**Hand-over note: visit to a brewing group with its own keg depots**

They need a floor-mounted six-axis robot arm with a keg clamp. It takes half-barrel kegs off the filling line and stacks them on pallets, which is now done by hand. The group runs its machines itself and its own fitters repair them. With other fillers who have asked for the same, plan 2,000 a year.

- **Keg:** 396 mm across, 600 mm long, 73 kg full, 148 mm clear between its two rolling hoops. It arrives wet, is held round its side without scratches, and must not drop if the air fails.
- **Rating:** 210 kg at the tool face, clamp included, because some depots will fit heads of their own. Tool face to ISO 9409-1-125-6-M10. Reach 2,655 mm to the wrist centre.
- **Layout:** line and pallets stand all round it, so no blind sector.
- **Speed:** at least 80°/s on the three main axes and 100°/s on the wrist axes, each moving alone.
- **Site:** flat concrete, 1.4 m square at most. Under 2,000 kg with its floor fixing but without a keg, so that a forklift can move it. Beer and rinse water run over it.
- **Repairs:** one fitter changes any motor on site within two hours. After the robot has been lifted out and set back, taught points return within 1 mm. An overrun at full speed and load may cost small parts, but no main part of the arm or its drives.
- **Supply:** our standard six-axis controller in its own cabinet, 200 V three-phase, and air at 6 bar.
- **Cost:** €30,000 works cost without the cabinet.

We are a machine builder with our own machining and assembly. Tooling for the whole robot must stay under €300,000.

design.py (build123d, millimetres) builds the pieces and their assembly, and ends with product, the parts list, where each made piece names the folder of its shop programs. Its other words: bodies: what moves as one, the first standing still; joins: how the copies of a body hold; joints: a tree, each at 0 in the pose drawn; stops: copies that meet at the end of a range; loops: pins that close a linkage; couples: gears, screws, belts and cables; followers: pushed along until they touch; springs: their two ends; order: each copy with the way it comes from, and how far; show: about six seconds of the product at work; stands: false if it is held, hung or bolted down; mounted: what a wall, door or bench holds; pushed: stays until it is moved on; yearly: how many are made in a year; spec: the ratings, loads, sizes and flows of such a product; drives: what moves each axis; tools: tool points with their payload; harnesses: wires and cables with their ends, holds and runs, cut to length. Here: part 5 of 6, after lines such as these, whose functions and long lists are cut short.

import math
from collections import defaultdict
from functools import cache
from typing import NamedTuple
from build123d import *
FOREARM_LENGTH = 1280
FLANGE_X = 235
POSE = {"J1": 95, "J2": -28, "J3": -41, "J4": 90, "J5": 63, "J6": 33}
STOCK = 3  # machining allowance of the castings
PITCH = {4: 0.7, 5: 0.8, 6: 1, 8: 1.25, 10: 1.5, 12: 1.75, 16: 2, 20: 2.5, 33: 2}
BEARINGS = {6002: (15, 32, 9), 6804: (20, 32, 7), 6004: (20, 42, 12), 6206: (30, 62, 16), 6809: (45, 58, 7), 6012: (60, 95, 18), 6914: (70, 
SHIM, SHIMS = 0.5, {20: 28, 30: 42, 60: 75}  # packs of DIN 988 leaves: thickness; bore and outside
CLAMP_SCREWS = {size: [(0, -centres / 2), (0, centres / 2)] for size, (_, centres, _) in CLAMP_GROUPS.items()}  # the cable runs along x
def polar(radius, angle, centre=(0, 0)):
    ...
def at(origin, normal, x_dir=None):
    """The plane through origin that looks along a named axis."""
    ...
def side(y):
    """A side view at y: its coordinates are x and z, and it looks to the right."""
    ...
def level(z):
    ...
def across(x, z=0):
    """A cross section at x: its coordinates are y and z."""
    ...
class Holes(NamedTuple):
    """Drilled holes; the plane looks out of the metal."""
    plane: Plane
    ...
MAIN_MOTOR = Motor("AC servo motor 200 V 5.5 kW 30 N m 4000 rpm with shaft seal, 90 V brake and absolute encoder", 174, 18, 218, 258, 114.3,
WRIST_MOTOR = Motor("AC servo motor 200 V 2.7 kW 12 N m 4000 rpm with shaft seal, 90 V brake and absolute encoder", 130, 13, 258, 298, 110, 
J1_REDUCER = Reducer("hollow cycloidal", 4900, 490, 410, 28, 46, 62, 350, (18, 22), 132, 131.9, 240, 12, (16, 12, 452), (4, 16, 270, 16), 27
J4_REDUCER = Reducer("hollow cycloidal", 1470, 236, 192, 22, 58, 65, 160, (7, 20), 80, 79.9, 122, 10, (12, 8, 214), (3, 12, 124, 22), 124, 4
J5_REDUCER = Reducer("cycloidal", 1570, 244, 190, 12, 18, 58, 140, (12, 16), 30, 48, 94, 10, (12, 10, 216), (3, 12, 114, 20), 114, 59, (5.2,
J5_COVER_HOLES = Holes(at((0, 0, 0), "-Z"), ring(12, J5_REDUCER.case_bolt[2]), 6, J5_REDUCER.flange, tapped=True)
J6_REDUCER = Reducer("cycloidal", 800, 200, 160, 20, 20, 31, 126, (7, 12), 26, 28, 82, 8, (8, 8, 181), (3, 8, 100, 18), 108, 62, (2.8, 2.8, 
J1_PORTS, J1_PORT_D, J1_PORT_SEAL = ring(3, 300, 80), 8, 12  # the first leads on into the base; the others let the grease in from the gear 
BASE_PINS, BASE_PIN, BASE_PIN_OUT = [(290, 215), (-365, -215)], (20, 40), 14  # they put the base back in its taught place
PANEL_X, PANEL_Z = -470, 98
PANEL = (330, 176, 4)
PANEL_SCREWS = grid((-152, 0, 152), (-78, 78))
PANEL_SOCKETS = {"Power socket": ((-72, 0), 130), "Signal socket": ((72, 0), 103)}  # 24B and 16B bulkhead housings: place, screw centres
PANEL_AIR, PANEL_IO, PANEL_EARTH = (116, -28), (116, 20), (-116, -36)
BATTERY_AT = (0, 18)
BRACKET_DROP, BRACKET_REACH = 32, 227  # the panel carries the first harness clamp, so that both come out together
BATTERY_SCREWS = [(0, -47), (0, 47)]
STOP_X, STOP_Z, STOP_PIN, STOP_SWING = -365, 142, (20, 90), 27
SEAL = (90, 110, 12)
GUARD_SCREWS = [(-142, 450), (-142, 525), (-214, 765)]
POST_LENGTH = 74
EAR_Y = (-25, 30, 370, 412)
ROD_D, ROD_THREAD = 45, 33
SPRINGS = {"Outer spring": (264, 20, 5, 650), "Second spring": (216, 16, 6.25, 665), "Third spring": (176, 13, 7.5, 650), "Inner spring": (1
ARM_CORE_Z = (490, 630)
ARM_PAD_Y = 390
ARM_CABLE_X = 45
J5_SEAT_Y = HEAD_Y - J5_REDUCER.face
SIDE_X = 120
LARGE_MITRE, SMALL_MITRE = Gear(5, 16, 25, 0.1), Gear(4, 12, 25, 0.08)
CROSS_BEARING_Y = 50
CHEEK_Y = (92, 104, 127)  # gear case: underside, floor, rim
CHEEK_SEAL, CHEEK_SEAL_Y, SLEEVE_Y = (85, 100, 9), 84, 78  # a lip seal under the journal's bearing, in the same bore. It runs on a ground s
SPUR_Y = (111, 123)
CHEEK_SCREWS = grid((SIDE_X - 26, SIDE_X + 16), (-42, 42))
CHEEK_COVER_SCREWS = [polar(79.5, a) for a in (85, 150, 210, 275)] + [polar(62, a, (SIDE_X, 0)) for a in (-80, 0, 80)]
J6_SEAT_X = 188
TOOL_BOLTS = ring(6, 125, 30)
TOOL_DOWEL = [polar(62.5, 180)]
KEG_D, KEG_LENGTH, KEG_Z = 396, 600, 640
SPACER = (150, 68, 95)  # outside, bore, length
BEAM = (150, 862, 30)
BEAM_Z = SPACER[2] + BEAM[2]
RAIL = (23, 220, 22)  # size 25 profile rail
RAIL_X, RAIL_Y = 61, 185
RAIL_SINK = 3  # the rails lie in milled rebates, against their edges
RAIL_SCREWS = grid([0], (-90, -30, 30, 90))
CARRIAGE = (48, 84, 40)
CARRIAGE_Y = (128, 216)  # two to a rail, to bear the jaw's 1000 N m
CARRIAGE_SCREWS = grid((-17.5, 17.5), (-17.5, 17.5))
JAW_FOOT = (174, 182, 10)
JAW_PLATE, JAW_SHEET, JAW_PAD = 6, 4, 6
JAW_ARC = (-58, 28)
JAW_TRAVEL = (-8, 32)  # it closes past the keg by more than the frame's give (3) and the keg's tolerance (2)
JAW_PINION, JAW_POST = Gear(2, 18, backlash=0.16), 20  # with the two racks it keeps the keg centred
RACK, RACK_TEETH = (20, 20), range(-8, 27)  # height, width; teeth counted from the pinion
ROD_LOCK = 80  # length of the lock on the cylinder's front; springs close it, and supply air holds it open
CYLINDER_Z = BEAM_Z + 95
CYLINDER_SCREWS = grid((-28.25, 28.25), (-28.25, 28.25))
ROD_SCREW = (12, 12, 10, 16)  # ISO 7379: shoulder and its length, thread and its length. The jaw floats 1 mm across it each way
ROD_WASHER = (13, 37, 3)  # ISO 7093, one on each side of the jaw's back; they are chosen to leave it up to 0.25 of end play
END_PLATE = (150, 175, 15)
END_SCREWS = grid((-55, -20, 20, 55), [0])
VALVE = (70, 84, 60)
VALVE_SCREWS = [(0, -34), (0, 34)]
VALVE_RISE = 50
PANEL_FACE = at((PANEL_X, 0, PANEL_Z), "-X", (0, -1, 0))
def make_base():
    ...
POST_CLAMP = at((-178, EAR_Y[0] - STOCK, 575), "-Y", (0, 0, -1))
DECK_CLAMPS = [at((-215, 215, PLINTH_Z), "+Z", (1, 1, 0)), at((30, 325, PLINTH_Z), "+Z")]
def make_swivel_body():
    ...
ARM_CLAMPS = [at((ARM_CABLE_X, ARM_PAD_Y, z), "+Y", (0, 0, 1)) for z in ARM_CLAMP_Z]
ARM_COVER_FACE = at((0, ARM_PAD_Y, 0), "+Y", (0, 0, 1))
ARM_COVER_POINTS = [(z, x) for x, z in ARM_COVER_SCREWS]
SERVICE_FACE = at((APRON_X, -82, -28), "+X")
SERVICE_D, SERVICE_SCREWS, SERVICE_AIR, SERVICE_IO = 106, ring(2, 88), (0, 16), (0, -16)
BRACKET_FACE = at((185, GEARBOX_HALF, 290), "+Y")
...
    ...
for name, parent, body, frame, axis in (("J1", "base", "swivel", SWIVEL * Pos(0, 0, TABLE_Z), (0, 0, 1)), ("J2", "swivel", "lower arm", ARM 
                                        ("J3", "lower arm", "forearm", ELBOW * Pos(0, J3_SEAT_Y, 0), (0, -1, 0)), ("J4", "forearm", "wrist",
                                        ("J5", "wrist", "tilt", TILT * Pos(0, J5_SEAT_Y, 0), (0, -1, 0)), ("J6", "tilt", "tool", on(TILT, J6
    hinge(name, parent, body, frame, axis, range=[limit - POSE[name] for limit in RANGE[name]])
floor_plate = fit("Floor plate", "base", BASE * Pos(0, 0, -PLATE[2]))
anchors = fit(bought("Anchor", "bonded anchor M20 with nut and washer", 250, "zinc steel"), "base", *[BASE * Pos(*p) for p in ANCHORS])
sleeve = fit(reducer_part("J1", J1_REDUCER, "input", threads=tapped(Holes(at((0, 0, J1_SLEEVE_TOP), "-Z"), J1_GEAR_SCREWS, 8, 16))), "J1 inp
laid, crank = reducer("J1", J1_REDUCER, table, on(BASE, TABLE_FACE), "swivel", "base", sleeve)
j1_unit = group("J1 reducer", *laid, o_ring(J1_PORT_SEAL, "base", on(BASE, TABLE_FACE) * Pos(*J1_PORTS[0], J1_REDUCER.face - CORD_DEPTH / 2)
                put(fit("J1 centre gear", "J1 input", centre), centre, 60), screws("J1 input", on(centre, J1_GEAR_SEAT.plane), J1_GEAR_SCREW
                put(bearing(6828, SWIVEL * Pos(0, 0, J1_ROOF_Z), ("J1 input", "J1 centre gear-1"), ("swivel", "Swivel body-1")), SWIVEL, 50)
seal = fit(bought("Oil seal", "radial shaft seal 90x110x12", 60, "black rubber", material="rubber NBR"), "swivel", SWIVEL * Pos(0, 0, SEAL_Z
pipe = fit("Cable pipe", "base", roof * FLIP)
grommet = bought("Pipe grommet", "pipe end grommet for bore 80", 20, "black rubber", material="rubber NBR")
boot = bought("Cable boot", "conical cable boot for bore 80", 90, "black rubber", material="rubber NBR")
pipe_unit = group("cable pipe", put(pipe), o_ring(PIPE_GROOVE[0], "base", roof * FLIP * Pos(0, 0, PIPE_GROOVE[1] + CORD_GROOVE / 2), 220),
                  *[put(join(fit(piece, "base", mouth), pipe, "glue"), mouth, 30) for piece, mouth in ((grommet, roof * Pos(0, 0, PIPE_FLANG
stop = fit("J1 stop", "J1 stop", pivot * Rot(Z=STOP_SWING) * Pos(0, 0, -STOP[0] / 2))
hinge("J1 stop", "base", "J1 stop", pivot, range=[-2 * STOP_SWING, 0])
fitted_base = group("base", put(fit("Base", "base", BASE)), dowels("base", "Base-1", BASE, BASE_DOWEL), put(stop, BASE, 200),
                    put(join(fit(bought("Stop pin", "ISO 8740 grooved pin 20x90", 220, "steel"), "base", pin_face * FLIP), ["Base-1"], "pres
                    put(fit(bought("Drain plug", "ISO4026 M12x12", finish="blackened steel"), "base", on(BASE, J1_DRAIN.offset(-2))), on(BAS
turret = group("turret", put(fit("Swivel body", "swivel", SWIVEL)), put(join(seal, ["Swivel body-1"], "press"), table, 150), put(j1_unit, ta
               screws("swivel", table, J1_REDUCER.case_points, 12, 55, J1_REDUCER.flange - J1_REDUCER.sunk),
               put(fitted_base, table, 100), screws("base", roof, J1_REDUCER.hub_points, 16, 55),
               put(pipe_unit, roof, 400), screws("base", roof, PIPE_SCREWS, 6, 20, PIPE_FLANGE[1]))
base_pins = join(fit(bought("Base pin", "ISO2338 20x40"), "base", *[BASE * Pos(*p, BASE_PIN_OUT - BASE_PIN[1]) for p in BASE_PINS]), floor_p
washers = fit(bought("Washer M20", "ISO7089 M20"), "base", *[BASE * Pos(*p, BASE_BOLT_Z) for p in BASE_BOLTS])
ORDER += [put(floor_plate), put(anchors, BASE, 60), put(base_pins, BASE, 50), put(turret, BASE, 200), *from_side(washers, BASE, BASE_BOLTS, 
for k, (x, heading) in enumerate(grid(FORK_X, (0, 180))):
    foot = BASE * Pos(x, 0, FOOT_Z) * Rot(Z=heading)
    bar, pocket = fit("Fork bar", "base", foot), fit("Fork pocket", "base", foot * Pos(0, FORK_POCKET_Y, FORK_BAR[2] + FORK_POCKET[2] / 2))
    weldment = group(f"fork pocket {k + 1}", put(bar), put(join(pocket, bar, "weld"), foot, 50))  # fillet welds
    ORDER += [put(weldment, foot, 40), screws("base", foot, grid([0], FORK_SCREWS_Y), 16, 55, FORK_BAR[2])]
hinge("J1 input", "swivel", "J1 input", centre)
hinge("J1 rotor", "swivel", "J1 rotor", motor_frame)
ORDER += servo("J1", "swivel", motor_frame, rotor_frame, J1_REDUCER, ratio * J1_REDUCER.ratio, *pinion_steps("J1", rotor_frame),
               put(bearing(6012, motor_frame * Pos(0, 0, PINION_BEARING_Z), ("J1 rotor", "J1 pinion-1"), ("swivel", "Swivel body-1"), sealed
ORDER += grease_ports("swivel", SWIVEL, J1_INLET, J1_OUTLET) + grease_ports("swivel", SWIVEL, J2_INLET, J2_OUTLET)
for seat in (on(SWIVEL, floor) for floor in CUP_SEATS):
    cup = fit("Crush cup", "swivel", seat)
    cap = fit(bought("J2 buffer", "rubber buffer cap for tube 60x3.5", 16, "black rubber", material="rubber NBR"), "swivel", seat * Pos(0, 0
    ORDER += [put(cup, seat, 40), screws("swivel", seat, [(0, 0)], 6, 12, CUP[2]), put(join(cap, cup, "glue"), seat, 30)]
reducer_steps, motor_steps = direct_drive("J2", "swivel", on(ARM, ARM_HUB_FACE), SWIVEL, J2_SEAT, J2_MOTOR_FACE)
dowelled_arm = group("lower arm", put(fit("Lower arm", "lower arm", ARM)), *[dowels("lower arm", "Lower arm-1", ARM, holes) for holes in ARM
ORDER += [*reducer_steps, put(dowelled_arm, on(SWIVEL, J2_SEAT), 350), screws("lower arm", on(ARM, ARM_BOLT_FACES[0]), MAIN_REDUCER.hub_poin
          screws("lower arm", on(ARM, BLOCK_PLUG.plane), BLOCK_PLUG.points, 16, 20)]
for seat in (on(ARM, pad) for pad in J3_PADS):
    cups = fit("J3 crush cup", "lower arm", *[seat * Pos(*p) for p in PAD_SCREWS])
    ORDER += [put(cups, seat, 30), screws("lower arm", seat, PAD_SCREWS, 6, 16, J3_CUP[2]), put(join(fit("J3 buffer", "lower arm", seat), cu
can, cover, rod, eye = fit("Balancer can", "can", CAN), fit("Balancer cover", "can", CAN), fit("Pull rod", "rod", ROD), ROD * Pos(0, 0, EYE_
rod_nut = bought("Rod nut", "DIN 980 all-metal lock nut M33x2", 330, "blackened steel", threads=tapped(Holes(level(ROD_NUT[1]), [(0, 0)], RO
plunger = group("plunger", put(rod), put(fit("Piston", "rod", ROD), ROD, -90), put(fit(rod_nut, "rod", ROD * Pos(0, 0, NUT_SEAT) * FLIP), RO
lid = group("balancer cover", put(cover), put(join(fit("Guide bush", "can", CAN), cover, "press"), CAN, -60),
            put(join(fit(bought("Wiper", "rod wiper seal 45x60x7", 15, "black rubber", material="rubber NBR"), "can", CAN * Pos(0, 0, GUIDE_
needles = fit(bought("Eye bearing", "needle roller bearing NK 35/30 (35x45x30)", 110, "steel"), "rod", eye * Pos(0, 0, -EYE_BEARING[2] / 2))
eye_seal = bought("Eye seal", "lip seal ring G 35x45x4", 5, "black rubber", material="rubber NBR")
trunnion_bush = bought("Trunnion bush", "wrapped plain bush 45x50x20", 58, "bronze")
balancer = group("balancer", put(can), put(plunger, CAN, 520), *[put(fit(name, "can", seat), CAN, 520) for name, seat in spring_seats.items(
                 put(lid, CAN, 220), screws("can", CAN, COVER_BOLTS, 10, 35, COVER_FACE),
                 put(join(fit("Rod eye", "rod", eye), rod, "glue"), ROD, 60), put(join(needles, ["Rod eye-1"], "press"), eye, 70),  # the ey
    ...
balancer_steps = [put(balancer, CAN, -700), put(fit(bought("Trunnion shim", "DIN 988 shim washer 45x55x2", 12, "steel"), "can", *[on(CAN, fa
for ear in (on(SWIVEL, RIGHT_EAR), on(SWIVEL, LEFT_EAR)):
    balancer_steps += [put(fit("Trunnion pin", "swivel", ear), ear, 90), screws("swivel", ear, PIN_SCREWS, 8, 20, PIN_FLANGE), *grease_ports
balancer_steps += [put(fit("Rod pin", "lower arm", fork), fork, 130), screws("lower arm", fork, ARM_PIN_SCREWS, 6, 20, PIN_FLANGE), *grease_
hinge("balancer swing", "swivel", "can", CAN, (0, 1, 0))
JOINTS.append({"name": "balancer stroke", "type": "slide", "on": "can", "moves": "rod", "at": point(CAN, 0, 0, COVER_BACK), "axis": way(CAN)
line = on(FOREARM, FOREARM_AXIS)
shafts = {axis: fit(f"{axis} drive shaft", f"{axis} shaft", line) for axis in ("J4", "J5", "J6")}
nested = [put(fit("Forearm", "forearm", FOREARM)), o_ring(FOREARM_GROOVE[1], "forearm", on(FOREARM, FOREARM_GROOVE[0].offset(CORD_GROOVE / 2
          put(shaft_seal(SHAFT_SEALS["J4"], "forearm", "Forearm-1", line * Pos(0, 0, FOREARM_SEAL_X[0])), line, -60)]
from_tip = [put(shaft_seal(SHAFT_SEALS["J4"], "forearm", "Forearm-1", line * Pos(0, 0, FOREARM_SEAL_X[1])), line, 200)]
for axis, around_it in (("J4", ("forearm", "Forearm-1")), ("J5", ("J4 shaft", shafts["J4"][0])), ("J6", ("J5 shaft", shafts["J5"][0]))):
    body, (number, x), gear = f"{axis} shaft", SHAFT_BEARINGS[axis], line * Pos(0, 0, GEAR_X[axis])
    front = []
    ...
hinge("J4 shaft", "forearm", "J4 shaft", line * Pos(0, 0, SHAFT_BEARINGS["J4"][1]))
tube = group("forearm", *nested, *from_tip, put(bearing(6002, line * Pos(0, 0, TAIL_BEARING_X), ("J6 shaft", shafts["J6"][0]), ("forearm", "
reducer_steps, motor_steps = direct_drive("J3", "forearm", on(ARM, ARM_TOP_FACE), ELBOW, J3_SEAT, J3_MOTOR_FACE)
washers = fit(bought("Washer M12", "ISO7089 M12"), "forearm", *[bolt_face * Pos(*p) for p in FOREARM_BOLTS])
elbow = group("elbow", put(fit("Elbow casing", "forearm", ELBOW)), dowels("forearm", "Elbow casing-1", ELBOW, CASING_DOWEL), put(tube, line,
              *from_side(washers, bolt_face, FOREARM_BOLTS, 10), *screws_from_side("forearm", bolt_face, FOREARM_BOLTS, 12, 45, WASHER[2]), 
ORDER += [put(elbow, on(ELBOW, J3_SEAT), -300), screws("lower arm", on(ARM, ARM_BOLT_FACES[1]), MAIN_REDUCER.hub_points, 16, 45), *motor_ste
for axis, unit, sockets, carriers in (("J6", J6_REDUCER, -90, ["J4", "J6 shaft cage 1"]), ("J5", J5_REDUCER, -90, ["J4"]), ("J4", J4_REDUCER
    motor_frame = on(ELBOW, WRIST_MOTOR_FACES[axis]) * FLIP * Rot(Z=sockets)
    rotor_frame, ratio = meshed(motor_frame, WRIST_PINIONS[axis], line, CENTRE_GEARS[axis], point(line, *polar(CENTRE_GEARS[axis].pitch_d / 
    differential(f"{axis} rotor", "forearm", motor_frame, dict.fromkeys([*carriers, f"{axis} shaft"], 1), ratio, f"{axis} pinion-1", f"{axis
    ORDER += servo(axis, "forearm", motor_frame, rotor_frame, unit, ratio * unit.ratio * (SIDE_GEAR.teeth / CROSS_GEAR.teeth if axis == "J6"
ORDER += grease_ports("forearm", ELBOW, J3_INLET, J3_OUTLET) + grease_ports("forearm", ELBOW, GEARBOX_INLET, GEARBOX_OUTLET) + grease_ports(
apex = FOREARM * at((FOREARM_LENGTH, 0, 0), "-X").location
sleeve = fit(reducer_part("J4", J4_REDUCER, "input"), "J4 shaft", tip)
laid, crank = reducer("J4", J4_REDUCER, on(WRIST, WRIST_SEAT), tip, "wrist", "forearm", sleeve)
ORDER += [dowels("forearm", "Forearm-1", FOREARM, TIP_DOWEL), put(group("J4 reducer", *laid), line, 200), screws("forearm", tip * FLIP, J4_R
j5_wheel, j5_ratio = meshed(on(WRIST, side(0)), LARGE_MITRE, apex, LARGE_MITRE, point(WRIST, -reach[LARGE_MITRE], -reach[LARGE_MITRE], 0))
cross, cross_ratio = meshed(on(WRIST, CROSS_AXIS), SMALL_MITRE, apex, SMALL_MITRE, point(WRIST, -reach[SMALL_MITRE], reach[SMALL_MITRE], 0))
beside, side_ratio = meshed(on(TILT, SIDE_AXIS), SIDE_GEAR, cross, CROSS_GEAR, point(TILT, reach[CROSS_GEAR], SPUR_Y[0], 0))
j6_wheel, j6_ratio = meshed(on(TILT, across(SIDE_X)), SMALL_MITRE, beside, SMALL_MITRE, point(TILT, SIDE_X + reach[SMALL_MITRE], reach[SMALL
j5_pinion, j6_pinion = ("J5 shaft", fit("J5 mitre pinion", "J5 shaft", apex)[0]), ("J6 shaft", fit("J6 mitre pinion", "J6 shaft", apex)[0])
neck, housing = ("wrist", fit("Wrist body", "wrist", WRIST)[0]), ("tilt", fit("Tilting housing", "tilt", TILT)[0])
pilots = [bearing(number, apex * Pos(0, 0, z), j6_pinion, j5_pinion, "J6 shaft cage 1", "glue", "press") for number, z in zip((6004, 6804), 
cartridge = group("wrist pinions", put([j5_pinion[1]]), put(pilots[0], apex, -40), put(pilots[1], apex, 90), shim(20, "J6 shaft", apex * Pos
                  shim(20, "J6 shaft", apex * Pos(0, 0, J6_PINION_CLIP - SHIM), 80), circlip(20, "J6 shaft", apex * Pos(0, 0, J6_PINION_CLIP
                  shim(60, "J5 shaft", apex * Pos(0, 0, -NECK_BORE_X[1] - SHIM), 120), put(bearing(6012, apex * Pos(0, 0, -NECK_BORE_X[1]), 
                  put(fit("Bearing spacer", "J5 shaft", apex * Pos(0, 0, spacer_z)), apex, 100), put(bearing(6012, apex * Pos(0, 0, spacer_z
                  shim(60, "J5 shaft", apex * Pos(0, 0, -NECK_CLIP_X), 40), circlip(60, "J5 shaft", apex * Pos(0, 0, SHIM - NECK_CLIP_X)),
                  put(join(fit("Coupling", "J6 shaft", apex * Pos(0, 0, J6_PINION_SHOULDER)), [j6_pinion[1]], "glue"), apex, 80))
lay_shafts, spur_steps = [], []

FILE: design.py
for body, frame, seat, gear in (("cross shaft", cross, neck, "Cross gear"), ("side shaft", beside, housing, "Side gear")):
    shaft = fit("Cross shaft", body, frame)
    key = fit(bought("Key", "DIN 6885 parallel key 8x7x28", 11, "steel"), body, on(frame, KEYWAY_FLOOR))
    unit = group(body, put(shaft), shim(30, body, frame * Pos(0, 0, CROSS_BEARING_Y - SHIM), 100),
                 *[put(bearing(6206, frame * Pos(0, 0, CROSS_BEARING_Y + k * BEARINGS[6206][2]), (body, shaft[0]), seat), frame, 100) for k in (0, 1)],
                 shim(30, body, frame * Pos(0, 0, CROSS_CLIP_Y), 60), put(key, on(frame, KEYWAY_FLOOR), 30))
    lay_shafts.append([put(unit, frame, 120), circlip(62, seat[0], frame * Pos(0, 0, CROSS_CLIP_Y), 60)])
    spur_steps += [put(fit(gear, body, frame), frame, 70), circlip(30, body, frame * Pos(0, 0, SPUR_Y[1]))]
    join(spur_steps[-1]["put"], shaft, "snap")
    hinge(body, "tilt", body, frame * Pos(0, 0, CROSS_BEARING_Y + BEARINGS[6206][2]))

j5_seat = at((0, J5_SEAT_Y, 0), "+Y")
j5_input = fit(reducer_part("J5", J5_REDUCER, "input", threads=tapped(Holes(level(-J5_SEAT_Y - mitre_front(LARGE_MITRE) - 0.5), [(0, 0)], 8, 18))), "J5 input", j5_wheel * Pos(0, 0, -J5_SEAT_Y) * FLIP)
laid, crank = reducer("J5", J5_REDUCER, on(TILT, j5_seat), on(WRIST, j5_seat), "tilt", "wrist", j5_input)
j5_unit = group("J5 reducer", *laid, *mitre_wheel_steps("J5", LARGE_MITRE, j5_wheel))
hinge("J5 input", "wrist", "J5 input", j5_wheel * Pos(0, 0, 100))
couple("J5 input", "J5 crank", -J5_REDUCER.first_stage, j5_input[0], crank, unit=True)
neck_line = line * Pos(0, 0, FOREARM_LENGTH - J6_PINION_BEARINGS[1])
hinge("J5 shaft", "wrist", "J5 shaft", neck_line)
couple("J5 shaft", "J5 input", -j5_ratio, j5_pinion[1], "J5 mitre wheel-1")

output = TOOL * Pos(0, 0, J6_SEAT_X - FLANGE_X)
j6_input = fit(reducer_part("J6", J6_REDUCER, "input", threads=tapped(Holes(at((0, 0, SIDE_X - J6_SEAT_X + mitre_front(SMALL_MITRE) + 0.5), "-Z"), [(0, 0)], 8, 18))), "J6 input", j6_wheel * Pos(0, 0, J6_SEAT_X - SIDE_X))
laid, crank = reducer("J6", J6_REDUCER, on(TILT, J6_SEAT), output, "tilt", "tool", j6_input)
j6_unit = group("J6 reducer", *laid, *mitre_wheel_steps("J6", SMALL_MITRE, j6_wheel))
hinge("J6 input", "tilt", "J6 input", output)
couple("J6 input", "J6", J6_REDUCER.ratio, j6_input[0], crank, unit=True)
couple("side shaft", "J6 input", j6_ratio, "Cross shaft-2", "J6 mitre wheel-1")
couple("cross shaft", "side shaft", 1 / side_ratio, "Cross gear-1", "Side gear-1")
differential("J6 shaft", "wrist", neck_line, {"J5": -1, "cross shaft": 1}, -cross_ratio, j6_pinion[1], "Cross shaft-1")

cheek, outboard = on(TILT, CROSS_AXIS), on(TILT, side(J5_SEAT_Y))

wrist = group("wrist", put([neck[1]]), put(join(fit("Seal sleeve", "wrist", on(WRIST, CROSS_AXIS)), [neck[1]], "press"), cheek, 40),
              *lay_shafts[0], put(cartridge, apex, 300), circlip(95, "wrist", apex * Pos(0, 0, -NECK_CLIP_X), 80),
              put([housing[1]], on(TILT, J6_SEAT), 260), dowels("wrist", neck[1], WRIST, HEAD_DOWEL),
              put(j5_unit, outboard, 150), screws("wrist", on(WRIST, side(J5_SEAT_Y)), J5_REDUCER.hub_points, 12, 90, J5_REDUCER.spigot),
              screws("tilt", outboard, J5_REDUCER.case_points, 10, 35),
              put(fit("Wrist cover", "tilt", outboard), outboard, 60), screws("tilt", on(outboard, WRIST_COVER.seats[0].plane), J5_COVER_HOLES.points, 6, 40),
              screws("tilt", outboard, [(0, 0)], 10, 10, WRIST_COVER_T), *lay_shafts[1],
              put(fit("Gear case", "tilt", cheek), cheek, 70),  # bedded on flange sealant; it swings on its spigot until the bearing has centred it on J5, and is screwed down then
              put(shaft_seal(CHEEK_SEAL, "tilt", "Gear case-1", cheek * Pos(0, 0, CHEEK_SEAL_Y)), cheek, 60),  # over a sleeve on the journal
              put(bearing(6816, cheek * Pos(0, 0, CHEEK_Y[0] + 2), neck, ("tilt", "Gear case-1"), outer="glue"), cheek, 60), circlip(80, "wrist", on(WRIST, JOURNAL_GROOVE[0])),
              screws("tilt", cheek, CHEEK_SCREWS, 8, 20, CHEEK_Y[1] - 6), *spur_steps,
              put(fit("Gear case gasket", "tilt", cheek * Pos(0, 0, CHEEK_Y[2])), cheek, 30), put(fit("Gear case cover", "tilt", cheek * Pos(0, 0, CHEEK_Y[2] + GASKET[0])), cheek, 30),
              screws("tilt", cheek, CHEEK_COVER_SCREWS, 5, 14, CHEEK_Y[2] + GASKET[0] + CHEEK_COVER_T), *grease_ports("tilt", cheek * Pos(*CHEEK_PORTS.points[0], CHEEK_Y[2] + GASKET[0]), CHEEK_PORTS.plane),
              screws("tilt", cheek, CHEEK_PORTS.points[1:], 8, 8, CHEEK_Y[2] + GASKET[0] + CHEEK_COVER_T),
              put(j6_unit, TOOL, 100), screws("tilt", on(TILT, J6_SEAT), J6_REDUCER.case_points, 8, 25, J6_REDUCER.flange - J6_REDUCER.sunk),
              put(group("tool flange", put(fit("Tool flange", "tool", TOOL)), dowels("tool", "Tool flange-1", TOOL, FLANGE_DOWEL)), TOOL, 40),
              screws("tool", on(TOOL, FLANGE.seats[0].plane), J6_REDUCER.hub_points, 8, 20),
              *[grease_ports("wrist", WRIST, port)[0] for port in WRIST_INLETS], *[screws("wrist", on(WRIST, port), [(0, 0)], 8, 8) for port in WRIST_PLUGS],
              screws("tilt", on(TILT, J6_OUTLET), [(0, 0)], 6, 8))
ORDER += [put(wrist, line, 200), *screws_from_side("wrist", on(WRIST, WRIST_BOLT_FACE), J4_REDUCER.case_points, 8, 60)]

# ---------------------------------------------------------------- harness clamps, panel and covers
bracket = on(ELBOW, BRACKET_FACE) * Pos(-34, 0, 0)
bracket_clamp = on(bracket, ELBOW_BRACKET.planes()[1]) * Pos(130, 0, 0) * FLIP
ORDER += [put(fit("Elbow bracket", "forearm", bracket), bracket, 40), screws("forearm", on(ELBOW, BRACKET_FACE), BRACKET_SCREWS, 8, 12, ELBOW_BRACKET.t),
          clamp("post", "Trunk clamp", "swivel", on(SWIVEL, POST_CLAMP)), clamp("deck rear", "Arm clamp", "swivel", on(SWIVEL, DECK_CLAMPS[0]), path=[way(SWIVEL, 0, 0, 200), way(SWIVEL, -600, 0, 0)]),
          clamp("deck left", "Arm clamp", "swivel", on(SWIVEL, DECK_CLAMPS[1])),
          clamp("arm low", "Arm clamp", "lower arm", on(ARM, ARM_CLAMPS[0])), clamp("arm high", "Arm clamp", "lower arm", on(ARM, ARM_CLAMPS[1])), clamp("elbow", "Arm clamp", "forearm", bracket_clamp)]
# The arm's harness is laid here, untwisted with J1 at zero; its tail goes down the pipe and out through the base's rear window
ORDER += [*[step for name in HOLDS for step in CLOSE[name]],
          put(fit(bought("Lock nut", "ISO7040 M6"), "forearm", *[bracket_clamp * FLIP * Pos(*p, ELBOW_BRACKET.t) for p in CLAMP_SCREWS[5]]), bracket_clamp, -20), *balancer_steps]


def bulkheads(body, face, air, signal):
    """The feed-throughs for the gripper's air and signals."""
    thread = [{"male": True, "d": 16, "pitch": 1.5, "from": [0, 0, 0], "to": [0, 0, -18]}]
    return (put(fit(bought("Air bulkhead", "push-in bulkhead fitting 8 mm", 40, "nickel", threads=thread), body, face * Pos(*air)), face, 40),
            put(fit(bought("Signal bulkhead", "M12 panel feed-through, 8 pins", 30, "nickel", threads=thread), body, face * Pos(*signal)), face, 40),
            put(fit(bought("Bulkhead nut", "ISO4035 M16x1.5"), body, *[face * Pos(*p, -PANEL[2] - 8) for p in (air, signal)]), face, -30))


panel = on(BASE, PANEL_FACE)
outside = panel * Pos(0, 0, PANEL[2])
holder = outside * Pos(*BATTERY_AT)
BATTERY_HOLDER = "battery holder 4 x D with lid and 0.5 A resettable fuse, 6 V"
earth = panel * Pos(*PANEL_EARTH) * FLIP  # the earth wire's lug lies between the two nuts
sheet = fit("Connector panel", "base", panel)
earth_stud = put(fit(bought("Earth stud", "ISO4762 M6x20", finish="zinc steel"), "base", outside * Pos(*PANEL_EARTH)), panel, 30)
shelf = on(BASE, at((PANEL_X, 0, PANEL_Z - BRACKET_DROP), "+X", (0, 0, -1)))
bought("Power socket", "heavy-duty bulkhead socket 24B, modular, 500 V: 12 poles of 40 A, 24 of 16 A and earth", 420, "grey paint")
bought("Signal socket", "heavy-duty bulkhead socket 16B, 40 poles, 250 V 10 A", 260, "grey paint")
fitted_panel = group("panel", put(sheet), *[put(fit(name, "base", outside * Pos(*place)), panel, 40) for name, (place, _) in PANEL_SOCKETS.items()],
                     screws("base", outside, PANEL_SOCKET_SCREWS, 4, 8, FITTING_FLANGE),
                     earth_stud, put(fit(bought("Nut M6", "ISO4032 M6"), "base", earth), earth, 30), put(fit("Lock nut", "base", earth * Pos(0, 0, 6.2)), earth, 30),
                     *bulkheads("base", outside, PANEL_AIR, PANEL_IO),
                     put(fit(bought("Battery box", BATTERY_HOLDER, 160, "black plastic", threads=tapped(Holes(level(BATTERY_BOX[2] - 6), [(0, 0)], 4, 8))), "base", holder), panel, 30),
                     screws("base", holder, BATTERY_SCREWS, 4, 8, FITTING_FLANGE), put(fit("Panel bracket", "base", shelf), shelf, 30), screws("base", outside, PANEL_BRACKET_SCREWS, 6, 12),
                     clamp("base", "Trunk clamp", "base", on(shelf, PANEL_CLAMP), 65), *CLOSE["base"])
service = on(ELBOW, SERVICE_FACE.offset(PANEL[2]))
service_panel = group("elbow panel", put(fit("Elbow panel", "forearm", on(ELBOW, SERVICE_FACE))), *bulkheads("forearm", service, SERVICE_AIR, SERVICE_IO))
guard = SWIVEL * at((GUARD_EDGE[0], EAR_Y[0] - STOCK - POST_LENGTH - GUARD.t, GUARD_EDGE[1]), "+Y", (-1, 0, 0)).location
cheek_face = on(SWIVEL, side(EAR_Y[0] - STOCK))
ORDER += [put(service_panel, service, 40), screws("forearm", service, SERVICE_SCREWS, 6, 12), put(fitted_panel, panel, 280), screws("base", panel, PANEL_SCREWS, 6, 12, PANEL[2]),
          put(fit(bought("Cell", "alkaline cell LR20 (D) 1.5 V", 140, "zinc steel"), "base", *[holder * Pos(*p, 4.5) for p in CELLS]), panel, 80),
          put(fit(bought("Battery lid", BATTERY_HOLDER, 40, "black plastic"), "base", holder * Pos(0, 0, BATTERY_BOX[2] - 6)), panel, 20), screws("base", holder, [(0, 0)], 4, 12, BATTERY_BOX[2]),
          put(fit("Spacer post", "swivel", *[cheek_face * Pos(*p) for p in GUARD_SCREWS]), cheek_face, 30), put(fit("Cable guard", "swivel", guard), cheek_face, 30),
          screws("swivel", cheek_face, GUARD_SCREWS, 8, 90, POST_LENGTH + GUARD.t),
          put(fit("Arm cover", "lower arm", ARM * at((ARM_CABLE_X - 68, ARM_PAD_Y, sum(ARM_CORE_Z) / 2), "+Y").location), on(ARM, ARM_COVER_FACE), 80),
          screws("lower arm", on(ARM, ARM_COVER_FACE), ARM_COVER_POINTS, 6, 12, ARM_COVER.t)]

# ---------------------------------------------------------------- gripper
deck = TOOL * Pos(0, 0, BEAM_Z)
dowel = bought("Dowel", "ISO2338 10x24")
post, jaw_pinion = fit("Pinion post", "tool", deck), fit(bought("Jaw pinion", "spur gear module 2, 18 teeth, C45, with hub and plain bush 20", 170, "blackened steel"), "jaw pinion", deck)
beam = group("gripper beam", put(fit("Gripper beam", "tool", TOOL * Pos(0, 0, SPACER[2]))), put(post, TOOL, -90), put(jaw_pinion, TOOL, 60), circlip(JAW_POST, "tool", deck * Pos(0, 0, PINION_CLIP_Z)))
dowelled_spacer = group("gripper spacer", put(fit("Gripper spacer", "tool", TOOL)), put(join(fit(dowel, "tool", TOOL * Pos(*TOOL_DOWEL[0], SPACER[2] - 12)), ["Gripper spacer-1"], "press"), TOOL, 40),
                        dowels("tool", "Gripper spacer-1", TOOL, SPACER_DOWEL))
ORDER += [put(dowelled_spacer, TOOL, 40), put(beam, TOOL, 40), screws("tool", deck, TOOL_BOLTS, 10, 140)]
hinge("jaw pinion", "tool", "jaw pinion", deck * Pos(0, 0, RACK[1]))
JAW_RATE = math.radians(JAW_PINION.pitch_d / 2)  # mm for a degree of the pinion
GUIDE_NAME, CYLINDER_NAME = "linear guide size 25, stainless, narrow carriage", "compact air cylinder ISO 21287, bore 63, stroke 40, with position switch and spring-applied, air-released rod lock 2000 N"
rod_washer = bought("Rod washer", "ISO 7093 washer M12", 22, "zinc steel")
rod_screw = bought("Shoulder screw", "ISO 7379 shoulder screw 12x12, M10", 38, "blackened steel",
                   threads=[{"male": True, "d": ROD_SCREW[2], "pitch": PITCH[ROD_SCREW[2]], "from": [0, 0, -ROD_SCREW[1]], "to": [0, 0, -ROD_SCREW[1] - ROD_SCREW[3]]}])
for jaw, heading in (("left jaw", 0), ("right jaw", 180)):
    half = TOOL * Rot(Z=heading)
    end = on(half, at((0, BEAM[1] / 2, BEAM_Z - BEAM[2] / 2), "+Y", (-1, 0, 0)))
    ram = on(half, at((0, BEAM[1] / 2, CYLINDER_Z), "-Y")) * Rot(Z=heading)
    for x in (-RAIL_X, RAIL_X):
        rail = half * Pos(x, RAIL_Y, BEAM_Z - RAIL_SINK)
        carriage = bought("Carriage", GUIDE_NAME, 510, "steel", threads=tapped(Holes(level(CARRIAGE[2]), CARRIAGE_SCREWS, 6, 8)))
        ORDER += [put(fit(bought("Rail", GUIDE_NAME, 710, "steel"), "tool", rail), TOOL, 40), screws("tool", rail, RAIL_SCREWS, 6, 25, RAIL[2] - 9),
                  *[put(fit(carriage, jaw, half * Pos(x, y, BEAM_Z - RAIL_SINK)), end, 280) for y in CARRIAGE_Y]]
    round_keg = on(half, across(0, KEG_Z)) * Rot(Z=JAW_ARC[0])
    foot, shell = fit("Jaw foot", jaw, half * Pos(0, 0, FOOT_TOP - JAW_FOOT[2])), fit("Jaw shell", jaw, round_keg)
    web = join(fit("Jaw back", jaw, on(half, at((0, JAW_BACK, FOOT_TOP), "-Y"))), foot, "weld")
    ribs = join(fit("Jaw rib", jaw, *[on(half, across(x - JAW_PLATE / 2, KEG_Z)) for x in (-RAIL_X, RAIL_X)]), foot + web + shell, "weld")  # TIG fillet welds
    rack = fit(bought("Jaw rack", "gear rack module 2, 20 x 20, C45, cut and tapped to order", 600, "blackened steel", threads=tapped(Holes(level(RACK_TOP), RACK_SCREWS, 6, RACK[1]))), jaw, half * Pos(0, 0, BEAM_Z))
    weldment = group(jaw, put(foot), put(web, TOOL, 40), put(ribs, TOOL, 500), put(shell, ram, 150), put(join(fit("Jaw pad", jaw, round_keg), shell, "glue"), ram, 150))
    barrel_copy = fit(bought("Cylinder", CYLINDER_NAME, 2250, "#1c1c1e paint", threads=tapped(Holes(at((0, 0, 0), "-Z"), CYLINDER_SCREWS, 8, 16))), "tool", ram)
    rod_copy = fit(bought("Cylinder rod", CYLINDER_NAME, 430, "chrome", threads=tapped(Holes(level(ROD_REACH), [(0, 0)], 10, 19))), jaw, ram)
    pusher = group(f"{jaw} cylinder", put(fit("End plate", "tool", end)), put(barrel_copy + rod_copy, ram, 40), screws("tool", end, around([(0, END_RISE)], CYLINDER_SCREWS), 8, 25, END_PLATE[2]))
    foot_screws = around(CARRIAGES, CARRIAGE_SCREWS)
    boxed_in = [(x, y) for x, y in foot_screws if abs(x) < RAIL_X and y < JAW_BACK]
    under_shell = screws(jaw, half, boxed_in, 6, 16, FOOT_TOP)["put"] + screws(jaw, half, RACK_SCREWS, 6, 20, FOOT_TOP)["put"]
    ORDER += [put(rack, TOOL, 40), put(weldment, TOOL, 60), screws(jaw, half, [p for p in foot_screws if p not in boxed_in], 6, 16, FOOT_TOP),
              {"put": under_shell, "path": [way(half, 0, 0, 100), way(half, 0, -145, 0), way(half, 0, 0, 500)]},
              put(fit(rod_washer, jaw, ram * Pos(0, 0, ROD_REACH)), end, 30), put(pusher, end, 150 + ROD_LOCK), screws("tool", end, END_SCREWS, 8, 35, END_PLATE[2]),
              put(group(f"{jaw} screw", put(fit(rod_screw, jaw, ram * Pos(0, 0, ROD_REACH + ROD_SCREW[1]))), put(fit(rod_washer, jaw, ram * Pos(0, 0, ROD_REACH + ROD_SCREW[1] - ROD_WASHER[2])), ram, -40)), ram, 150)]
    JOINTS.append({"name": jaw, "type": "slide", "on": "tool", "moves": jaw, "at": point(half, RAIL_X, CARRIAGE_Y[0], BEAM_Z + 13), "axis": way(end), "range": list(JAW_TRAVEL)})
    DRIVES.append({"joint": jaw, "by": barrel_copy + rod_copy, "rated": 1680, "peak": 1870, "speed": 200, "brake": True})  # at 6 bar; the rod lock is the brake
couple("jaw pinion", "left jaw", 1 / JAW_RATE, jaw_pinion[0], "Jaw rack-1")
couple("right jaw", "jaw pinion", JAW_RATE, "Jaw rack-2", jaw_pinion[0])
valve = deck * Pos(0, 0, VALVE_RISE)
ORDER += [put(fit("Valve post", "tool", *[deck * Pos(*p) for p in VALVE_SCREWS]), TOOL, 60),
          put(fit(bought("Valve", "5/2 double solenoid valve 24 V 2 W with piloted check valves, throttled exhausts, two supply outlets for the rod locks and two switch inputs", 600, "aluminium"), "tool", valve), TOOL, 600),
          screws("tool", valve, VALVE_SCREWS, 6, 120, VALVE[2])]
TOOL_CLAMPS = {"conduit start": ("Conduit clamp", "forearm", on(ELBOW, APRON_CLAMP)), "forearm rear": ("Conduit clamp", "forearm", on(FOREARM, FOREARM_CLAMPS[1])),
               "forearm front": ("Conduit clamp", "forearm", on(FOREARM, FOREARM_CLAMPS[2])),
               "wrist cover": ("Wrist clamp", "tilt", on(outboard, COVER_CLAMP)), "gripper": ("Wrist clamp", "tool", on(TOOL * Pos(0, 0, SPACER[2]), BEAM_CLAMP))}
ORDER += [clamp(name, *where) for name, where in TOOL_CLAMPS.items()]
ORDER += [step for name in TOOL_CLAMPS for step in CLOSE[name]]
keg = fit(bought("Keg", "half-barrel keg, 58.7 l", 13500, "stainless steel", material="stainless steel 304", prop=True), "tool", TOOL * Pos(0, 0, KEG_Z) * Rot(Y=-90))
jaws_open = 5 * math.pi * JAW_PINION.module  # five teeth

ORDER.append({**put(keg, TOOL, 400), "aside": {name: way(TOOL, 0, out * jaws_open, 0) for jaw, out in (("left jaw", 1), ("right jaw", -1)) for name in BODIES[jaw]}})


# ================================================================ wiring inside the castings
# Rails, all from the controller's cabinet, which is left out:
#   motors     three-phase 200 V from the six-axis amplifier, 0.83 N m an ampere; both stop channels cut its contactors
#              J1-J3: 36 A rms at stall and at the rated torque (J1 34), 90 for a second; 10 mm2 PTFE, 40 A contacts, M40 plugs
#              J4-J6: 13 A rms at most at the rated torque, 14.5 at stall, 32 for a second; 2.5 mm2, 16 A contacts, M23 plugs
#   brakes     90 V DC, 0.6 A each, from the amplifier's brake output; they close without it
#   encoders   5 V, 0.3 A each, from the axis card; 6 V from the four D cells keeps the turn count while it is off
#   gripper    24 V, 0.5 A, from the robot's I/O; air at 6 bar
# Each motor: amplifier channel -> "power" socket -> four fine-stranded cores, which bear twice the 330 degrees a metre of J1's twist; its brake: "power" socket -> 2-core cable;
# its encoder: "signal" socket and battery -> three pairs under one screen and jacket. Valve and the cylinders' switches: panel -> elbow -> conduit -> spiral wrap.
# Each screen's drain wire goes from the encoder's frame pin, in a clear sleeve past the jacket's end, to a pin of its own on the "signal" socket, which the cabinet earths.
# From inside the base to each motor's fork the harness lies in a closed polyurethane sleeve, sealed at its branches with glue-lined shrink boots; the power cores go on to their plugs in conduit.
# Earth: "power" socket -> each motor's frame, and the stud on the panel. The cabinet, pendant and fence carry the stop buttons; the arm has no fan.
def plug(copy, by, frame, link=None, leaves=None, **more):
    return {"on": copy, "by": by, "at": point(frame), "out": way(frame), **({"exit": way(link, *Vector(leaves).normalized())} if leaves else {}), **more}


def run(link, *via, **more):
    """Ends, holds and free lengths, with points on a link; a frame among them is the link of the points after it."""
    items = []
    for item in via:
        if isinstance(item, Location):
            link = item
        else:
            items.append(point(link, *item) if isinstance(item, tuple) else item)
    return {"via": items, **more}


def breakout(link, where, along):
    return {"at": point(link, *where), "along": way(link, *Vector(along).normalized())}


def cable(kind, d, start, finish, first_pin, *cores):
    return {"kind": kind, "d": d, "from": start, "to": finish, "cores": [[net, str(first_pin + k), str(1 + k), colour, amps] for k, (net, colour, amps) in enumerate(cores)]}


def hose(start, finish):
    return {"kind": "blue PU hose 8x6", "d": 8, "from": start, "to": finish}


def tool_cable(start, finish):
    return cable("6x0.25 robot cable", 5.5, start, finish, 1, ("+24V", "brown", 0.5), ("0V", "blue", 0.5), ("CLOSE", "white", 0.1), ("OPEN", "green", 0.1), ("HELD", "yellow", 0.01), ("FREE", "grey", 0.01))


PLUGS = {"power": "M23 6", "brake": "M12 4", "encoder": "M17 8"}
POWER_CONDUITS = {MAIN_MOTOR: "conduit 13", WRIST_MOTOR: "conduit 8"}  # from inside the sleeve to a sealing fitting in the plug's back shell
SUPPLY_CORE, SIGNAL_CORE = 0.5, 0.14  # mm2 in an encoder's cable: its 5 V pair, and its other cores
PLUG_EXITS = {"J1": (0, -1, -2), "J2": (-1, 0, 0), "J3": (1, 0, 0), "J4": (2, 1, 0), "J5": (2, 0, -1), "J6": (2, 0, -1)}
PLUG_LEADS = {"J1": (115, 195, 255), "J2": (142, 185, 225), "J3": (194, 152, 120), "J4": (112, 185, 240), "J5": (140, 200, 250), "J6": (115, 180, 230)}
arm_ends = {"air": plug("Air bulkhead-1", "fitting", outside * Pos(*PANEL_AIR, -18) * FLIP), "io": plug("Signal bulkhead-1", "M12 8", outside * Pos(*PANEL_IO, -18) * FLIP),
            "elbow air": plug("Air bulkhead-2", "fitting", service * Pos(*SERVICE_AIR, -18) * FLIP), "elbow io": plug("Signal bulkhead-2", "M12 8", service * Pos(*SERVICE_IO, -18) * FLIP),
            "earth": {"on": "Earth stud-1", "by": "ring M6", "at": point(earth, 0, 0, 5.2), "out": way(earth, 0, -1, 0), "row": way(earth)},
            "tails": {"by": "strip", **breakout(BASE, (-400, -66, 92), (1, 0.2, -0.15))},  # the encoder cables' jackets end here
            "battery": plug("Battery box-1", "JST PHD 2x6", holder * Pos(0, 0, -8) * FLIP, row=way(holder, 1, 0, 0)),
            **{name: plug(sheet[0], "heavy-duty", outside * Pos(*PANEL_SOCKETS[socket][0], -14) * FLIP, drawn=f"{socket}-1", keyed="size", **contacts)
               for name, socket, contacts in (("power", "Power socket", {"amps": 40, "mm2": 10}), ("signal", "Signal socket", {}))}}
arm_cables, arm_wires = [hose("air", "elbow air"), tool_cable("io", "elbow io")], []
for k, (axis, motor) in enumerate(MOTORS.items()):
    for name, (mouth, _) in motor_sockets(motor).items():
        kind = "M40 4" if (motor, name) == (MAIN_MOTOR, "power") else PLUGS[name]
        arm_ends[f"{axis} {name}"] = plug(MOTOR_COPIES[axis][name == "encoder"], kind, on(MOTOR_FRAMES[axis], mouth), SWIVEL if k < 2 else ELBOW, PLUG_EXITS[axis], keyed="length and axis tag")
    size, amps = (10, 36) if motor == MAIN_MOTOR else (2.5, 14.5)
    cores = [*[(f"{axis} {phase}", colour, amps) for phase, colour in zip("UVW", ("brown", "black", "grey"))], ("PE", "green-yellow", 0)]
    arm_wires += [[net, f"power.{6 * k + n}", f"{axis} power.{n}", f"{size} mm2 PTFE flex 600 V {colour}", load] for n, (net, colour, load) in enumerate(cores, 1)]
    supply = [(f"{axis} +5V", "red", 0.3), (f"{axis} GND", "black", 0.3)]
    signals = [(f"{axis} D+", "white", 0.02), (f"{axis} D-", "green", 0.02), ("+6V", "orange", 0.001), ("BAT-", "grey", 0.001), ("SCREEN", "clear", 0)]
    pairs = [(net, f"{colour} {mm2} mm2", load) for mm2, nets in ((SUPPLY_CORE, supply), (SIGNAL_CORE, signals)) for net, colour, load in nets]
    pins = [*[f"signal.{4 * k + n}" for n in (1, 2, 3, 4)], *[f"battery.{2 * k + n}" for n in (1, 2)], f"signal.{4 * len(MOTORS) + 1 + k}"]
    arm_cables += [cable("2x0.5 robot cable", 4.6, "power", f"{axis} brake", 6 * k + 5, (f"{axis} BK+", "brown", 0.6), (f"{axis} BK-", "blue", 0.6)),
                   cable(f"2x{SUPPLY_CORE}+4x{SIGNAL_CORE} screened twisted-pair robot cable", 5.9, "tails", f"{axis} encoder", len(pairs) * k + 1, *pairs)]
    arm_wires += [[net, pin, f"tails.{len(pairs) * k + n}", f"{core} flex", load] for n, (pin, (net, core, load)) in enumerate(zip(pins, pairs), 1)]

ARM_HARNESS = {
    "name": "Arm", "after": HOLDS["elbow"]["by"], "ends": arm_ends, "cables": arm_cables, "wires": [*arm_wires, ["PE", "power.37", "earth.1", "10 mm2 PTFE flex green-yellow"]],
    "holds": {**{name: HOLDS[name] for name in ("base", "post", "deck rear", "deck left", "arm low", "arm high", "elbow")},
              "panel fork": breakout(BASE, (-275, 0, 69), (1, 0, 0)), "post fork": breakout(SWIVEL, (-178, -58, 525), (0, 0, -1)),
              "J1 fork": breakout(SWIVEL, (-150, -205, 500), (0, -1, 3)), "J2 fork": breakout(SWIVEL, (160, -170, 490), (1, -1, 0.6)),
              "apron fork": breakout(ELBOW, (185, 10, 25), (-1, -1.3, 0)), "side fork": breakout(ELBOW, (108, -135, 30), (0, -1, 0)),
              "J3 fork": breakout(ELBOW, (120, -207, -85), (-0.3, 0, -1)), "J4 fork": breakout(ELBOW, (70, 85, 150), (-1, 0.6, 0.4)),
              "J5 fork": breakout(ELBOW, (70, -195, 200), (-1, 0, 1)), "J6 fork": breakout(ELBOW, (60, -200, 85), (-1, 0, 0.5))},
    "runs": [*[run(BASE, name, length, "panel fork") for name, length in (("air", 225), ("io", 205), ("earth", 275))], run(BASE, "power", 215, "panel fork", cover="ties"),
             run(BASE, "signal", 65, "tails", cover="twisted"), run(BASE, "battery", 105, "tails", cover="sleeve"), run(BASE, "tails", 150, "panel fork", 40, "base", cover="sleeve"),
             run(BASE, "base", 1150, (-60, 0, 75), (0, 0, 180), SWIVEL, (0, 0, 400), (20, 0, 580), (-60, -35, 715), (-165, -58, 660), "post", 50, "post fork", cover="sleeve"),
             run(SWIVEL, "post fork", 330, (-178, -66, 430), (-170, -120, 390), (-158, -180, 430), "J1 fork", cover="sleeve"),
             run(SWIVEL, "post fork", 465, (-165, -60, 455), (-100, -64, 420), (0, -66, 425), (100, -105, 450), "J2 fork", cover="sleeve"),
             run(SWIVEL, "post fork", 525, (-195, -62, 420), (-265, -50, 400), (-315, 15, 410), (-295, 115, 410), "deck rear", 285, (-100, 305, 410), "deck left", cover="grey sleeve"),
             run(SWIVEL, "deck left", 945, (200, 345, 425), (340, 400, 560), ARM, (70, 420, 150), "arm low", 353, "arm high", cover="grey sleeve"),
             run(ARM, "arm high", 930, (40, 440, 900), ELBOW, (0, 505, 40), (125, 505, 210), (235, 410, 280), "elbow", cover="grey sleeve"),
             run(ELBOW, "elbow", 475, (262, 195, 250), (272, 168, 160), (268, 125, 65), (235, 65, 35), "apron fork", cover="grey sleeve"),
             run(ELBOW, "apron fork", 240, (115, -50, -10), "elbow air"), run(ELBOW, "apron fork", 220, (110, -55, -30), "elbow io"),
             run(ELBOW, "apron fork", 260, (125, -30, 45), (100, 15, 95), "J4 fork", cover="sleeve"), run(ELBOW, "apron fork", 175, (122, -70, 28), "side fork", cover="sleeve"),
             run(ELBOW, "side fork", 162, (114, -195, -5), "J3 fork", cover="sleeve"), run(ELBOW, "side fork", 215, (110, -195, 100), "J5 fork", cover="sleeve"), run(ELBOW, "side fork", 102, "J6 fork", cover="sleeve"),
             *[run(BASE, f"{axis} fork", length, f"{axis} {name}", **({"cover": POWER_CONDUITS[motor]} if name == "power" else {}))
               for axis, motor in MOTORS.items() for name, length in zip(PLUGS, PLUG_LEADS[axis])]]}
COIL = [(310 + 1.5 * k, *polar(115, 80 + 45 * k, (-140, -58))) for k in range(16)]  # two turns of spare line
COIL_TIES = (1, 5, 9, 13)
TOOL_HARNESS = {
    "name": "Tool", "after": HOLDS["gripper"]["by"],
    "ends": {"air": plug("Air bulkhead-2", "fitting", service * Pos(*SERVICE_AIR, 22)), "io": plug("Signal bulkhead-2", "M12 8", service * Pos(*SERVICE_IO, 22), ELBOW, (0, 1, 1)),
             "valve air": plug("Valve-1", "fitting", on(valve, VALVE_AIR)), "valve io": plug("Valve-1", "M12 8", on(valve, VALVE_IO))},
    "cables": [hose("air", "valve air"), tool_cable("io", "valve io")],
    "holds": {**{name: HOLDS[name] for name in TOOL_CLAMPS}, **{f"coil {k}": breakout(ELBOW, COIL[k], Vector(COIL[k + 1]) - Vector(COIL[k - 1])) for k in COIL_TIES}},
    "runs": [run(ELBOW, "air", 205, (305, -85, 15), COIL[0], "coil 1"), run(ELBOW, "coil 5", 362, *COIL[6:9], "coil 9"),
             *[run(ELBOW, f"coil {k}", 362, *COIL[k + 1:k + 4], f"coil {k + 4}", cover="ties") for k in COIL_TIES[::2]],
             run(ELBOW, "coil 13", 260, (325, -50, -90), (300, -30, -10), "conduit start"), run(ELBOW, "io", 140, "conduit start"),
             run(ELBOW, "conduit start", 975, (295, 100, -160), (365, 75, -195), (405, 10, -100), (405, -55, 50), (425, -102, 190), (465, -70, 310), "forearm rear", 181, "forearm front", cover="conduit 21"),
             # Past the forearm, hose and cable go on in spiral wrap. One loop crosses J4 and J5, clear of any clamp that could sweep into it; a second leaves the gripper square to J6
             run(FOREARM, "forearm front", 1400, (880, -20, 170), (1000, -130, 200), (1100, -270, 110), (1160, -295, -60), TILT, (-190, -180, 40), (-30, -175, 0), "wrist cover", cover="spiral"),
             run(TILT, "wrist cover", 1090, (170, -200, 10), (200, -280, 130), TOOL, (300, 200, -30), (200, 290, 30), (60, 320, 65), (-25, 250, 75), "gripper", cover="spiral"),
             run(TOOL, "gripper", 370, (-65, 90, 75), (-135, 55, 105), (-140, 10, 185), "valve air"), run(TOOL, "gripper", 345, (-70, 100, 75), (-140, 85, 105), (-160, 45, 185), "valve io")]}
JAW_HARNESSES = [
    {"name": f"Jaw hose {k + 1}", "cables": [hose("valve", "cylinder")], "holds": {},
     "ends": {"valve": plug("Valve-1", "fitting", on(valve, outlet)), "cylinder": plug(f"Cylinder-{k // 2 + 1}", "fitting", on(PLACES["Cylinder"][k // 2], CYLINDER_PORTS[k % 2]))},
     "runs": [run(TOOL, "valve", (520, 400)[k % 2], *[(x, y * (1 if k < 2 else -1), z) for x, y, z in bow], "cylinder")]}
    for k, (outlet, bow) in enumerate(zip(VALVE_PORTS, 2 * [[(135, 80, 198), (140, 365, 212)], [(105, 75, 222), (112, 300, 222)]]))]
SWITCH_HARNESSES = [
    {"name": f"Jaw switch {k + 1}", "cables": [cable("3x0.14 sensor cable", 3, "valve", "switch", 1, ("+24V", "brown", 0.02), ("0V", "blue", 0.02), (net, "black", 0.01))], "holds": {},
     "ends": {"valve": plug("Valve-1", "M8 3", on(valve, VALVE_INPUTS[k]), keyed="tag"), "switch": plug(f"Cylinder-{k + 1}", "lead", on(PLACES["Cylinder"][k], SWITCH_LEAD))},
     "runs": [run(TOOL, "valve", 465, (122, 50 * out, 238), (118, 340 * out, 238), "switch")]} for k, (net, out) in enumerate((("HELD", 1), ("FREE", -1)))]
# The rod locks' air comes from ahead of the check valves, so that they grip as soon as the supply fails
LOCK_HARNESSES = [
    {"name": f"Lock hose {k + 1}", "cables": [hose("valve", "lock")], "holds": {},
     "ends": {"valve": plug("Valve-1", "fitting", on(valve, LOCK_OUTLETS[k])), "lock": plug(f"Cylinder-{k + 1}", "fitting", on(PLACES["Cylinder"][k], LOCK_PORT))},
     "runs": [run(TOOL, "valve", 342, (-105, 83 * out, 223), (-112, 250 * out, 222), "lock")]} for k, out in enumerate((1, -1))]
# ================================================================ product
YELLOW, GREY = "#f0cc0c paint", "#4b4d50 paint"
IRON, GEAR_STEEL, MILD, ALUMINIUM = "ductile iron", "case-hardening steel 16MnCr5", "mild steel S235", "aluminium 6061-T6"
MADE = [(IRON, GREY, ["Base"]), (MILD, GREY, ["Floor plate", "Connector panel", "Panel bracket"]), ("structural steel S355", "#242424 paint", ["Fork bar", "Fork pocket", "J1 stop"]),
        (IRON, YELLOW, ["Swivel body", "Lower arm", "Elbow casing", "Wrist body", "Tilting housing", "Balancer can"]),
        (ALUMINIUM, YELLOW, ["Wrist cover"]), ("aluminium A356", YELLOW, ["Forearm", "Gear case"]),  # the foundry treats these to T6
        (MILD, YELLOW, ["Gear case cover", "Balancer cap", "Cable guard", "Arm cover", "Elbow bracket", "Elbow panel"]), ("structural steel S355", YELLOW, ["Balancer cover"]),
        (GEAR_STEEL, "steel", [f"{axis} {kind}" for axis in ("J1", "J4", "J5", "J6") for kind in ("pinion", "centre gear")]),
        (GEAR_STEEL, "steel", ["J5 mitre pinion", "J6 mitre pinion", "J5 mitre wheel", "J6 mitre wheel", "Cross shaft", "Cross gear", "Side gear"]),
        ("alloy steel 42CrMo4", "steel", ["J4 drive shaft", "J5 drive shaft", "J6 drive shaft", "Coupling"]), ("alloy steel 42CrMo4", "chrome", ["Pull rod"]),
        ("alloy steel 42CrMo4", "blackened steel", ["Trunnion pin", "Pinion post"]), (GEAR_STEEL, "blackened steel", ["Rod pin"]), ("steel C45", "blackened steel", ["Tool flange", "Rod eye", "Cable pipe"]),
        ("structural steel S355", "steel", ["Piston", "Bearing spacer", "J4 gear spacer", "J5 gear spacer", "J6 gear spacer"]), ("free-cutting steel 11SMnPb30", "zinc steel", ["Spacer post", "Valve post"]), ("phosphor bronze", "bronze", ["Guide bush"]),
        ("spring steel", "blackened steel", list(SPRINGS)), (ALUMINIUM, "anodised aluminium", ["Gripper spacer", "Gripper beam", "End plate"]),
        ("stainless steel 304", "stainless steel", ["Jaw foot", "Jaw back", "Jaw rib", "Jaw shell"]), ("rubber NBR", "black rubber", ["Jaw pad", "J3 buffer"]),
        ("card", "card", ["Gear case gasket"]),  # oil-proof gasket paper
        (MILD, "#242424 paint", ["Crush cup", "J3 crush cup"]), ("stainless steel 304", "stainless steel", ["Seal sleeve"])]
for material, finish, names in MADE:
    PIECES.update({name: {"folder": name.lower().replace(" ", "_"), "material": material, "finish": finish} for name in names})
PIECES["Rod eye"]["threads"] = tapped(EYE_THREAD)
PIECES["Pull rod"]["threads"] = [{"male": True, "d": ROD_THREAD, "pitch": PITCH[ROD_THREAD], "from": [0, 0, tip], "to": [0, 0, end]} for tip, end in ROD_THREADS]


SET_DOWN = {"J1": -20, "J2": 40, "J3": -8, "J4": 0, "J5": 48, "J6": -180}  # J6 turns the way that lays the gripper's line over the wrist


def move(seconds, jaws=0, **angles):
    return {"move": {**{axis: angle - POSE[axis] for axis, angle in angles.items()}, "left jaw": jaws}, "seconds": seconds}


if __name__ == "__main__":
    assembly = Compound(children=[
        *[place * make_floor_plate() for place in PLACES["Floor plate"]],  # Floor plate
        *[place * make_anchor() for place in PLACES["Anchor"]],  # Anchor
        *[place * make_j1_input() for place in PLACES["J1 reducer input"]],  # J1 reducer input
        *[place * make_reducer_case(J1_REDUCER) for place in PLACES["J1 reducer case"]],  # J1 reducer case
        *[place * make_reducer_bearing(J1_REDUCER) for place in PLACES["J1 reducer bearing"]],  # J1 reducer bearing
        *[place * make_reducer_carrier(J1_REDUCER) for place in PLACES["J1 reducer carrier"]],  # J1 reducer carrier
        *[place * make_reducer_discs(J1_REDUCER) for place in PLACES["J1 reducer discs"]],  # J1 reducer discs
        *[place * make_reducer_crank(J1_REDUCER) for place in PLACES["J1 reducer crank"]],  # J1 reducer crank
        *[place * make_o_ring(406) for place in PLACES["O-ring 406"]],  # O-ring 406
        *[place * make_o_ring(150) for place in PLACES["O-ring 150"]],  # O-ring 150
        *[place * make_diamond_pin() for place in PLACES["Hub dowel"]],  # Hub dowel
        *[place * make_j1_centre_gear() for place in PLACES["J1 centre gear"]],  # J1 centre gear

        *[place * make_screw(8, 50) for place in PLACES["Screw M8x50"]],  # Screw M8x50
        *[place * make_bearing_ring(6828, False) for place in PLACES["Bearing 6828 inner"]],  # Bearing 6828 inner
        *[place * make_bearing_balls(6828) for place in PLACES["Bearing 6828 balls"]],  # Bearing 6828 balls
        *[place * make_bearing_ring(6828, True) for place in PLACES["Bearing 6828 outer"]],  # Bearing 6828 outer
        *[place * make_ring(*SEAL) for place in PLACES["Oil seal"]],  # Oil seal
        *[place * make_cable_pipe() for place in PLACES["Cable pipe"]],  # Cable pipe
        *[place * make_o_ring(86) for place in PLACES["O-ring 86"]],  # O-ring 86
        *[place * make_pipe_grommet() for place in PLACES["Pipe grommet"]],  # Pipe grommet
        *[place * make_cable_boot() for place in PLACES["Cable boot"]],  # Cable boot
        *[place * make_swivel_body() for place in PLACES["Swivel body"]],  # Swivel body
        *[place * make_screw(12, 55) for place in PLACES["Screw M12x55"]],  # Screw M12x55
        *[place * make_base() for place in PLACES["Base"]],  # Base
        *[place * make_screw(16, 55) for place in PLACES["Screw M16x55"]],  # Screw M16x55
        *[place * make_screw(6, 20) for place in PLACES["Screw M6x20"]],  # Screw M6x20
        *[place * make_dowel(*BASE_PIN) for place in PLACES["Base pin"]],  # Base pin
        *[place * make_ring(21, 37, 3) for place in PLACES["Washer M20"]],  # Washer M20
        *[place * make_screw(20, 60) for place in PLACES["Screw M20x60"]],  # Screw M20x60
        *[place * make_fork_bar() for place in PLACES["Fork bar"]],  # Fork bar
        *[place * make_fork_pocket() for place in PLACES["Fork pocket"]],  # Fork pocket
        *[place * make_j1_stop() for place in PLACES["J1 stop"]],  # J1 stop
        *[place * make_dowel(*STOP_PIN) for place in PLACES["Stop pin"]],  # Stop pin
        *[place * make_grub_screw(12, 12) for place in PLACES["Drain plug"]],  # Drain plug
        *[place * make_o_ring(J1_PORT_SEAL) for place in PLACES["O-ring 12"]],  # O-ring 12
        *[place * make_pinion("J1") for place in PLACES["J1 pinion"]],  # J1 pinion
        *[place * make_screw(8, 55) for place in PLACES["Screw M8x55"]],  # Screw M8x55
        *[place * make_bearing_ring(6012, False) for place in PLACES["Bearing 6012 inner"]],  # Bearing 6012 inner
        *[place * make_bearing_balls(6012) for place in PLACES["Bearing 6012 balls"]],  # Bearing 6012 balls
        *[place * make_bearing_ring(6012, True) for place in PLACES["Bearing 6012 outer"]],  # Bearing 6012 outer
        *[place * make_bearing_ring(6012, False) for place in PLACES["Sealed bearing 6012 inner"]],  # Sealed bearing 6012 inner
        *[place * make_bearing_balls(6012) for place in PLACES["Sealed bearing 6012 balls"]],  # Sealed bearing 6012 balls
        *[place * make_bearing_ring(6012, True) for place in PLACES["Sealed bearing 6012 outer"]],  # Sealed bearing 6012 outer
        *[place * make_motor_housing(MAIN_MOTOR) for place in PLACES["Main motor housing"]],  # Main motor housing
        *[place * make_motor_stator(MAIN_MOTOR) for place in PLACES["Main motor stator"]],  # Main motor stator
        *[place * make_motor_rotor(MAIN_MOTOR) for place in PLACES["Main motor rotor"]],  # Main motor rotor
        *[place * make_motor_cap(MAIN_MOTOR) for place in PLACES["Main motor cap"]],  # Main motor cap
        *[place * make_screw(4, 20) for place in PLACES["Screw M4x20"]],  # Screw M4x20
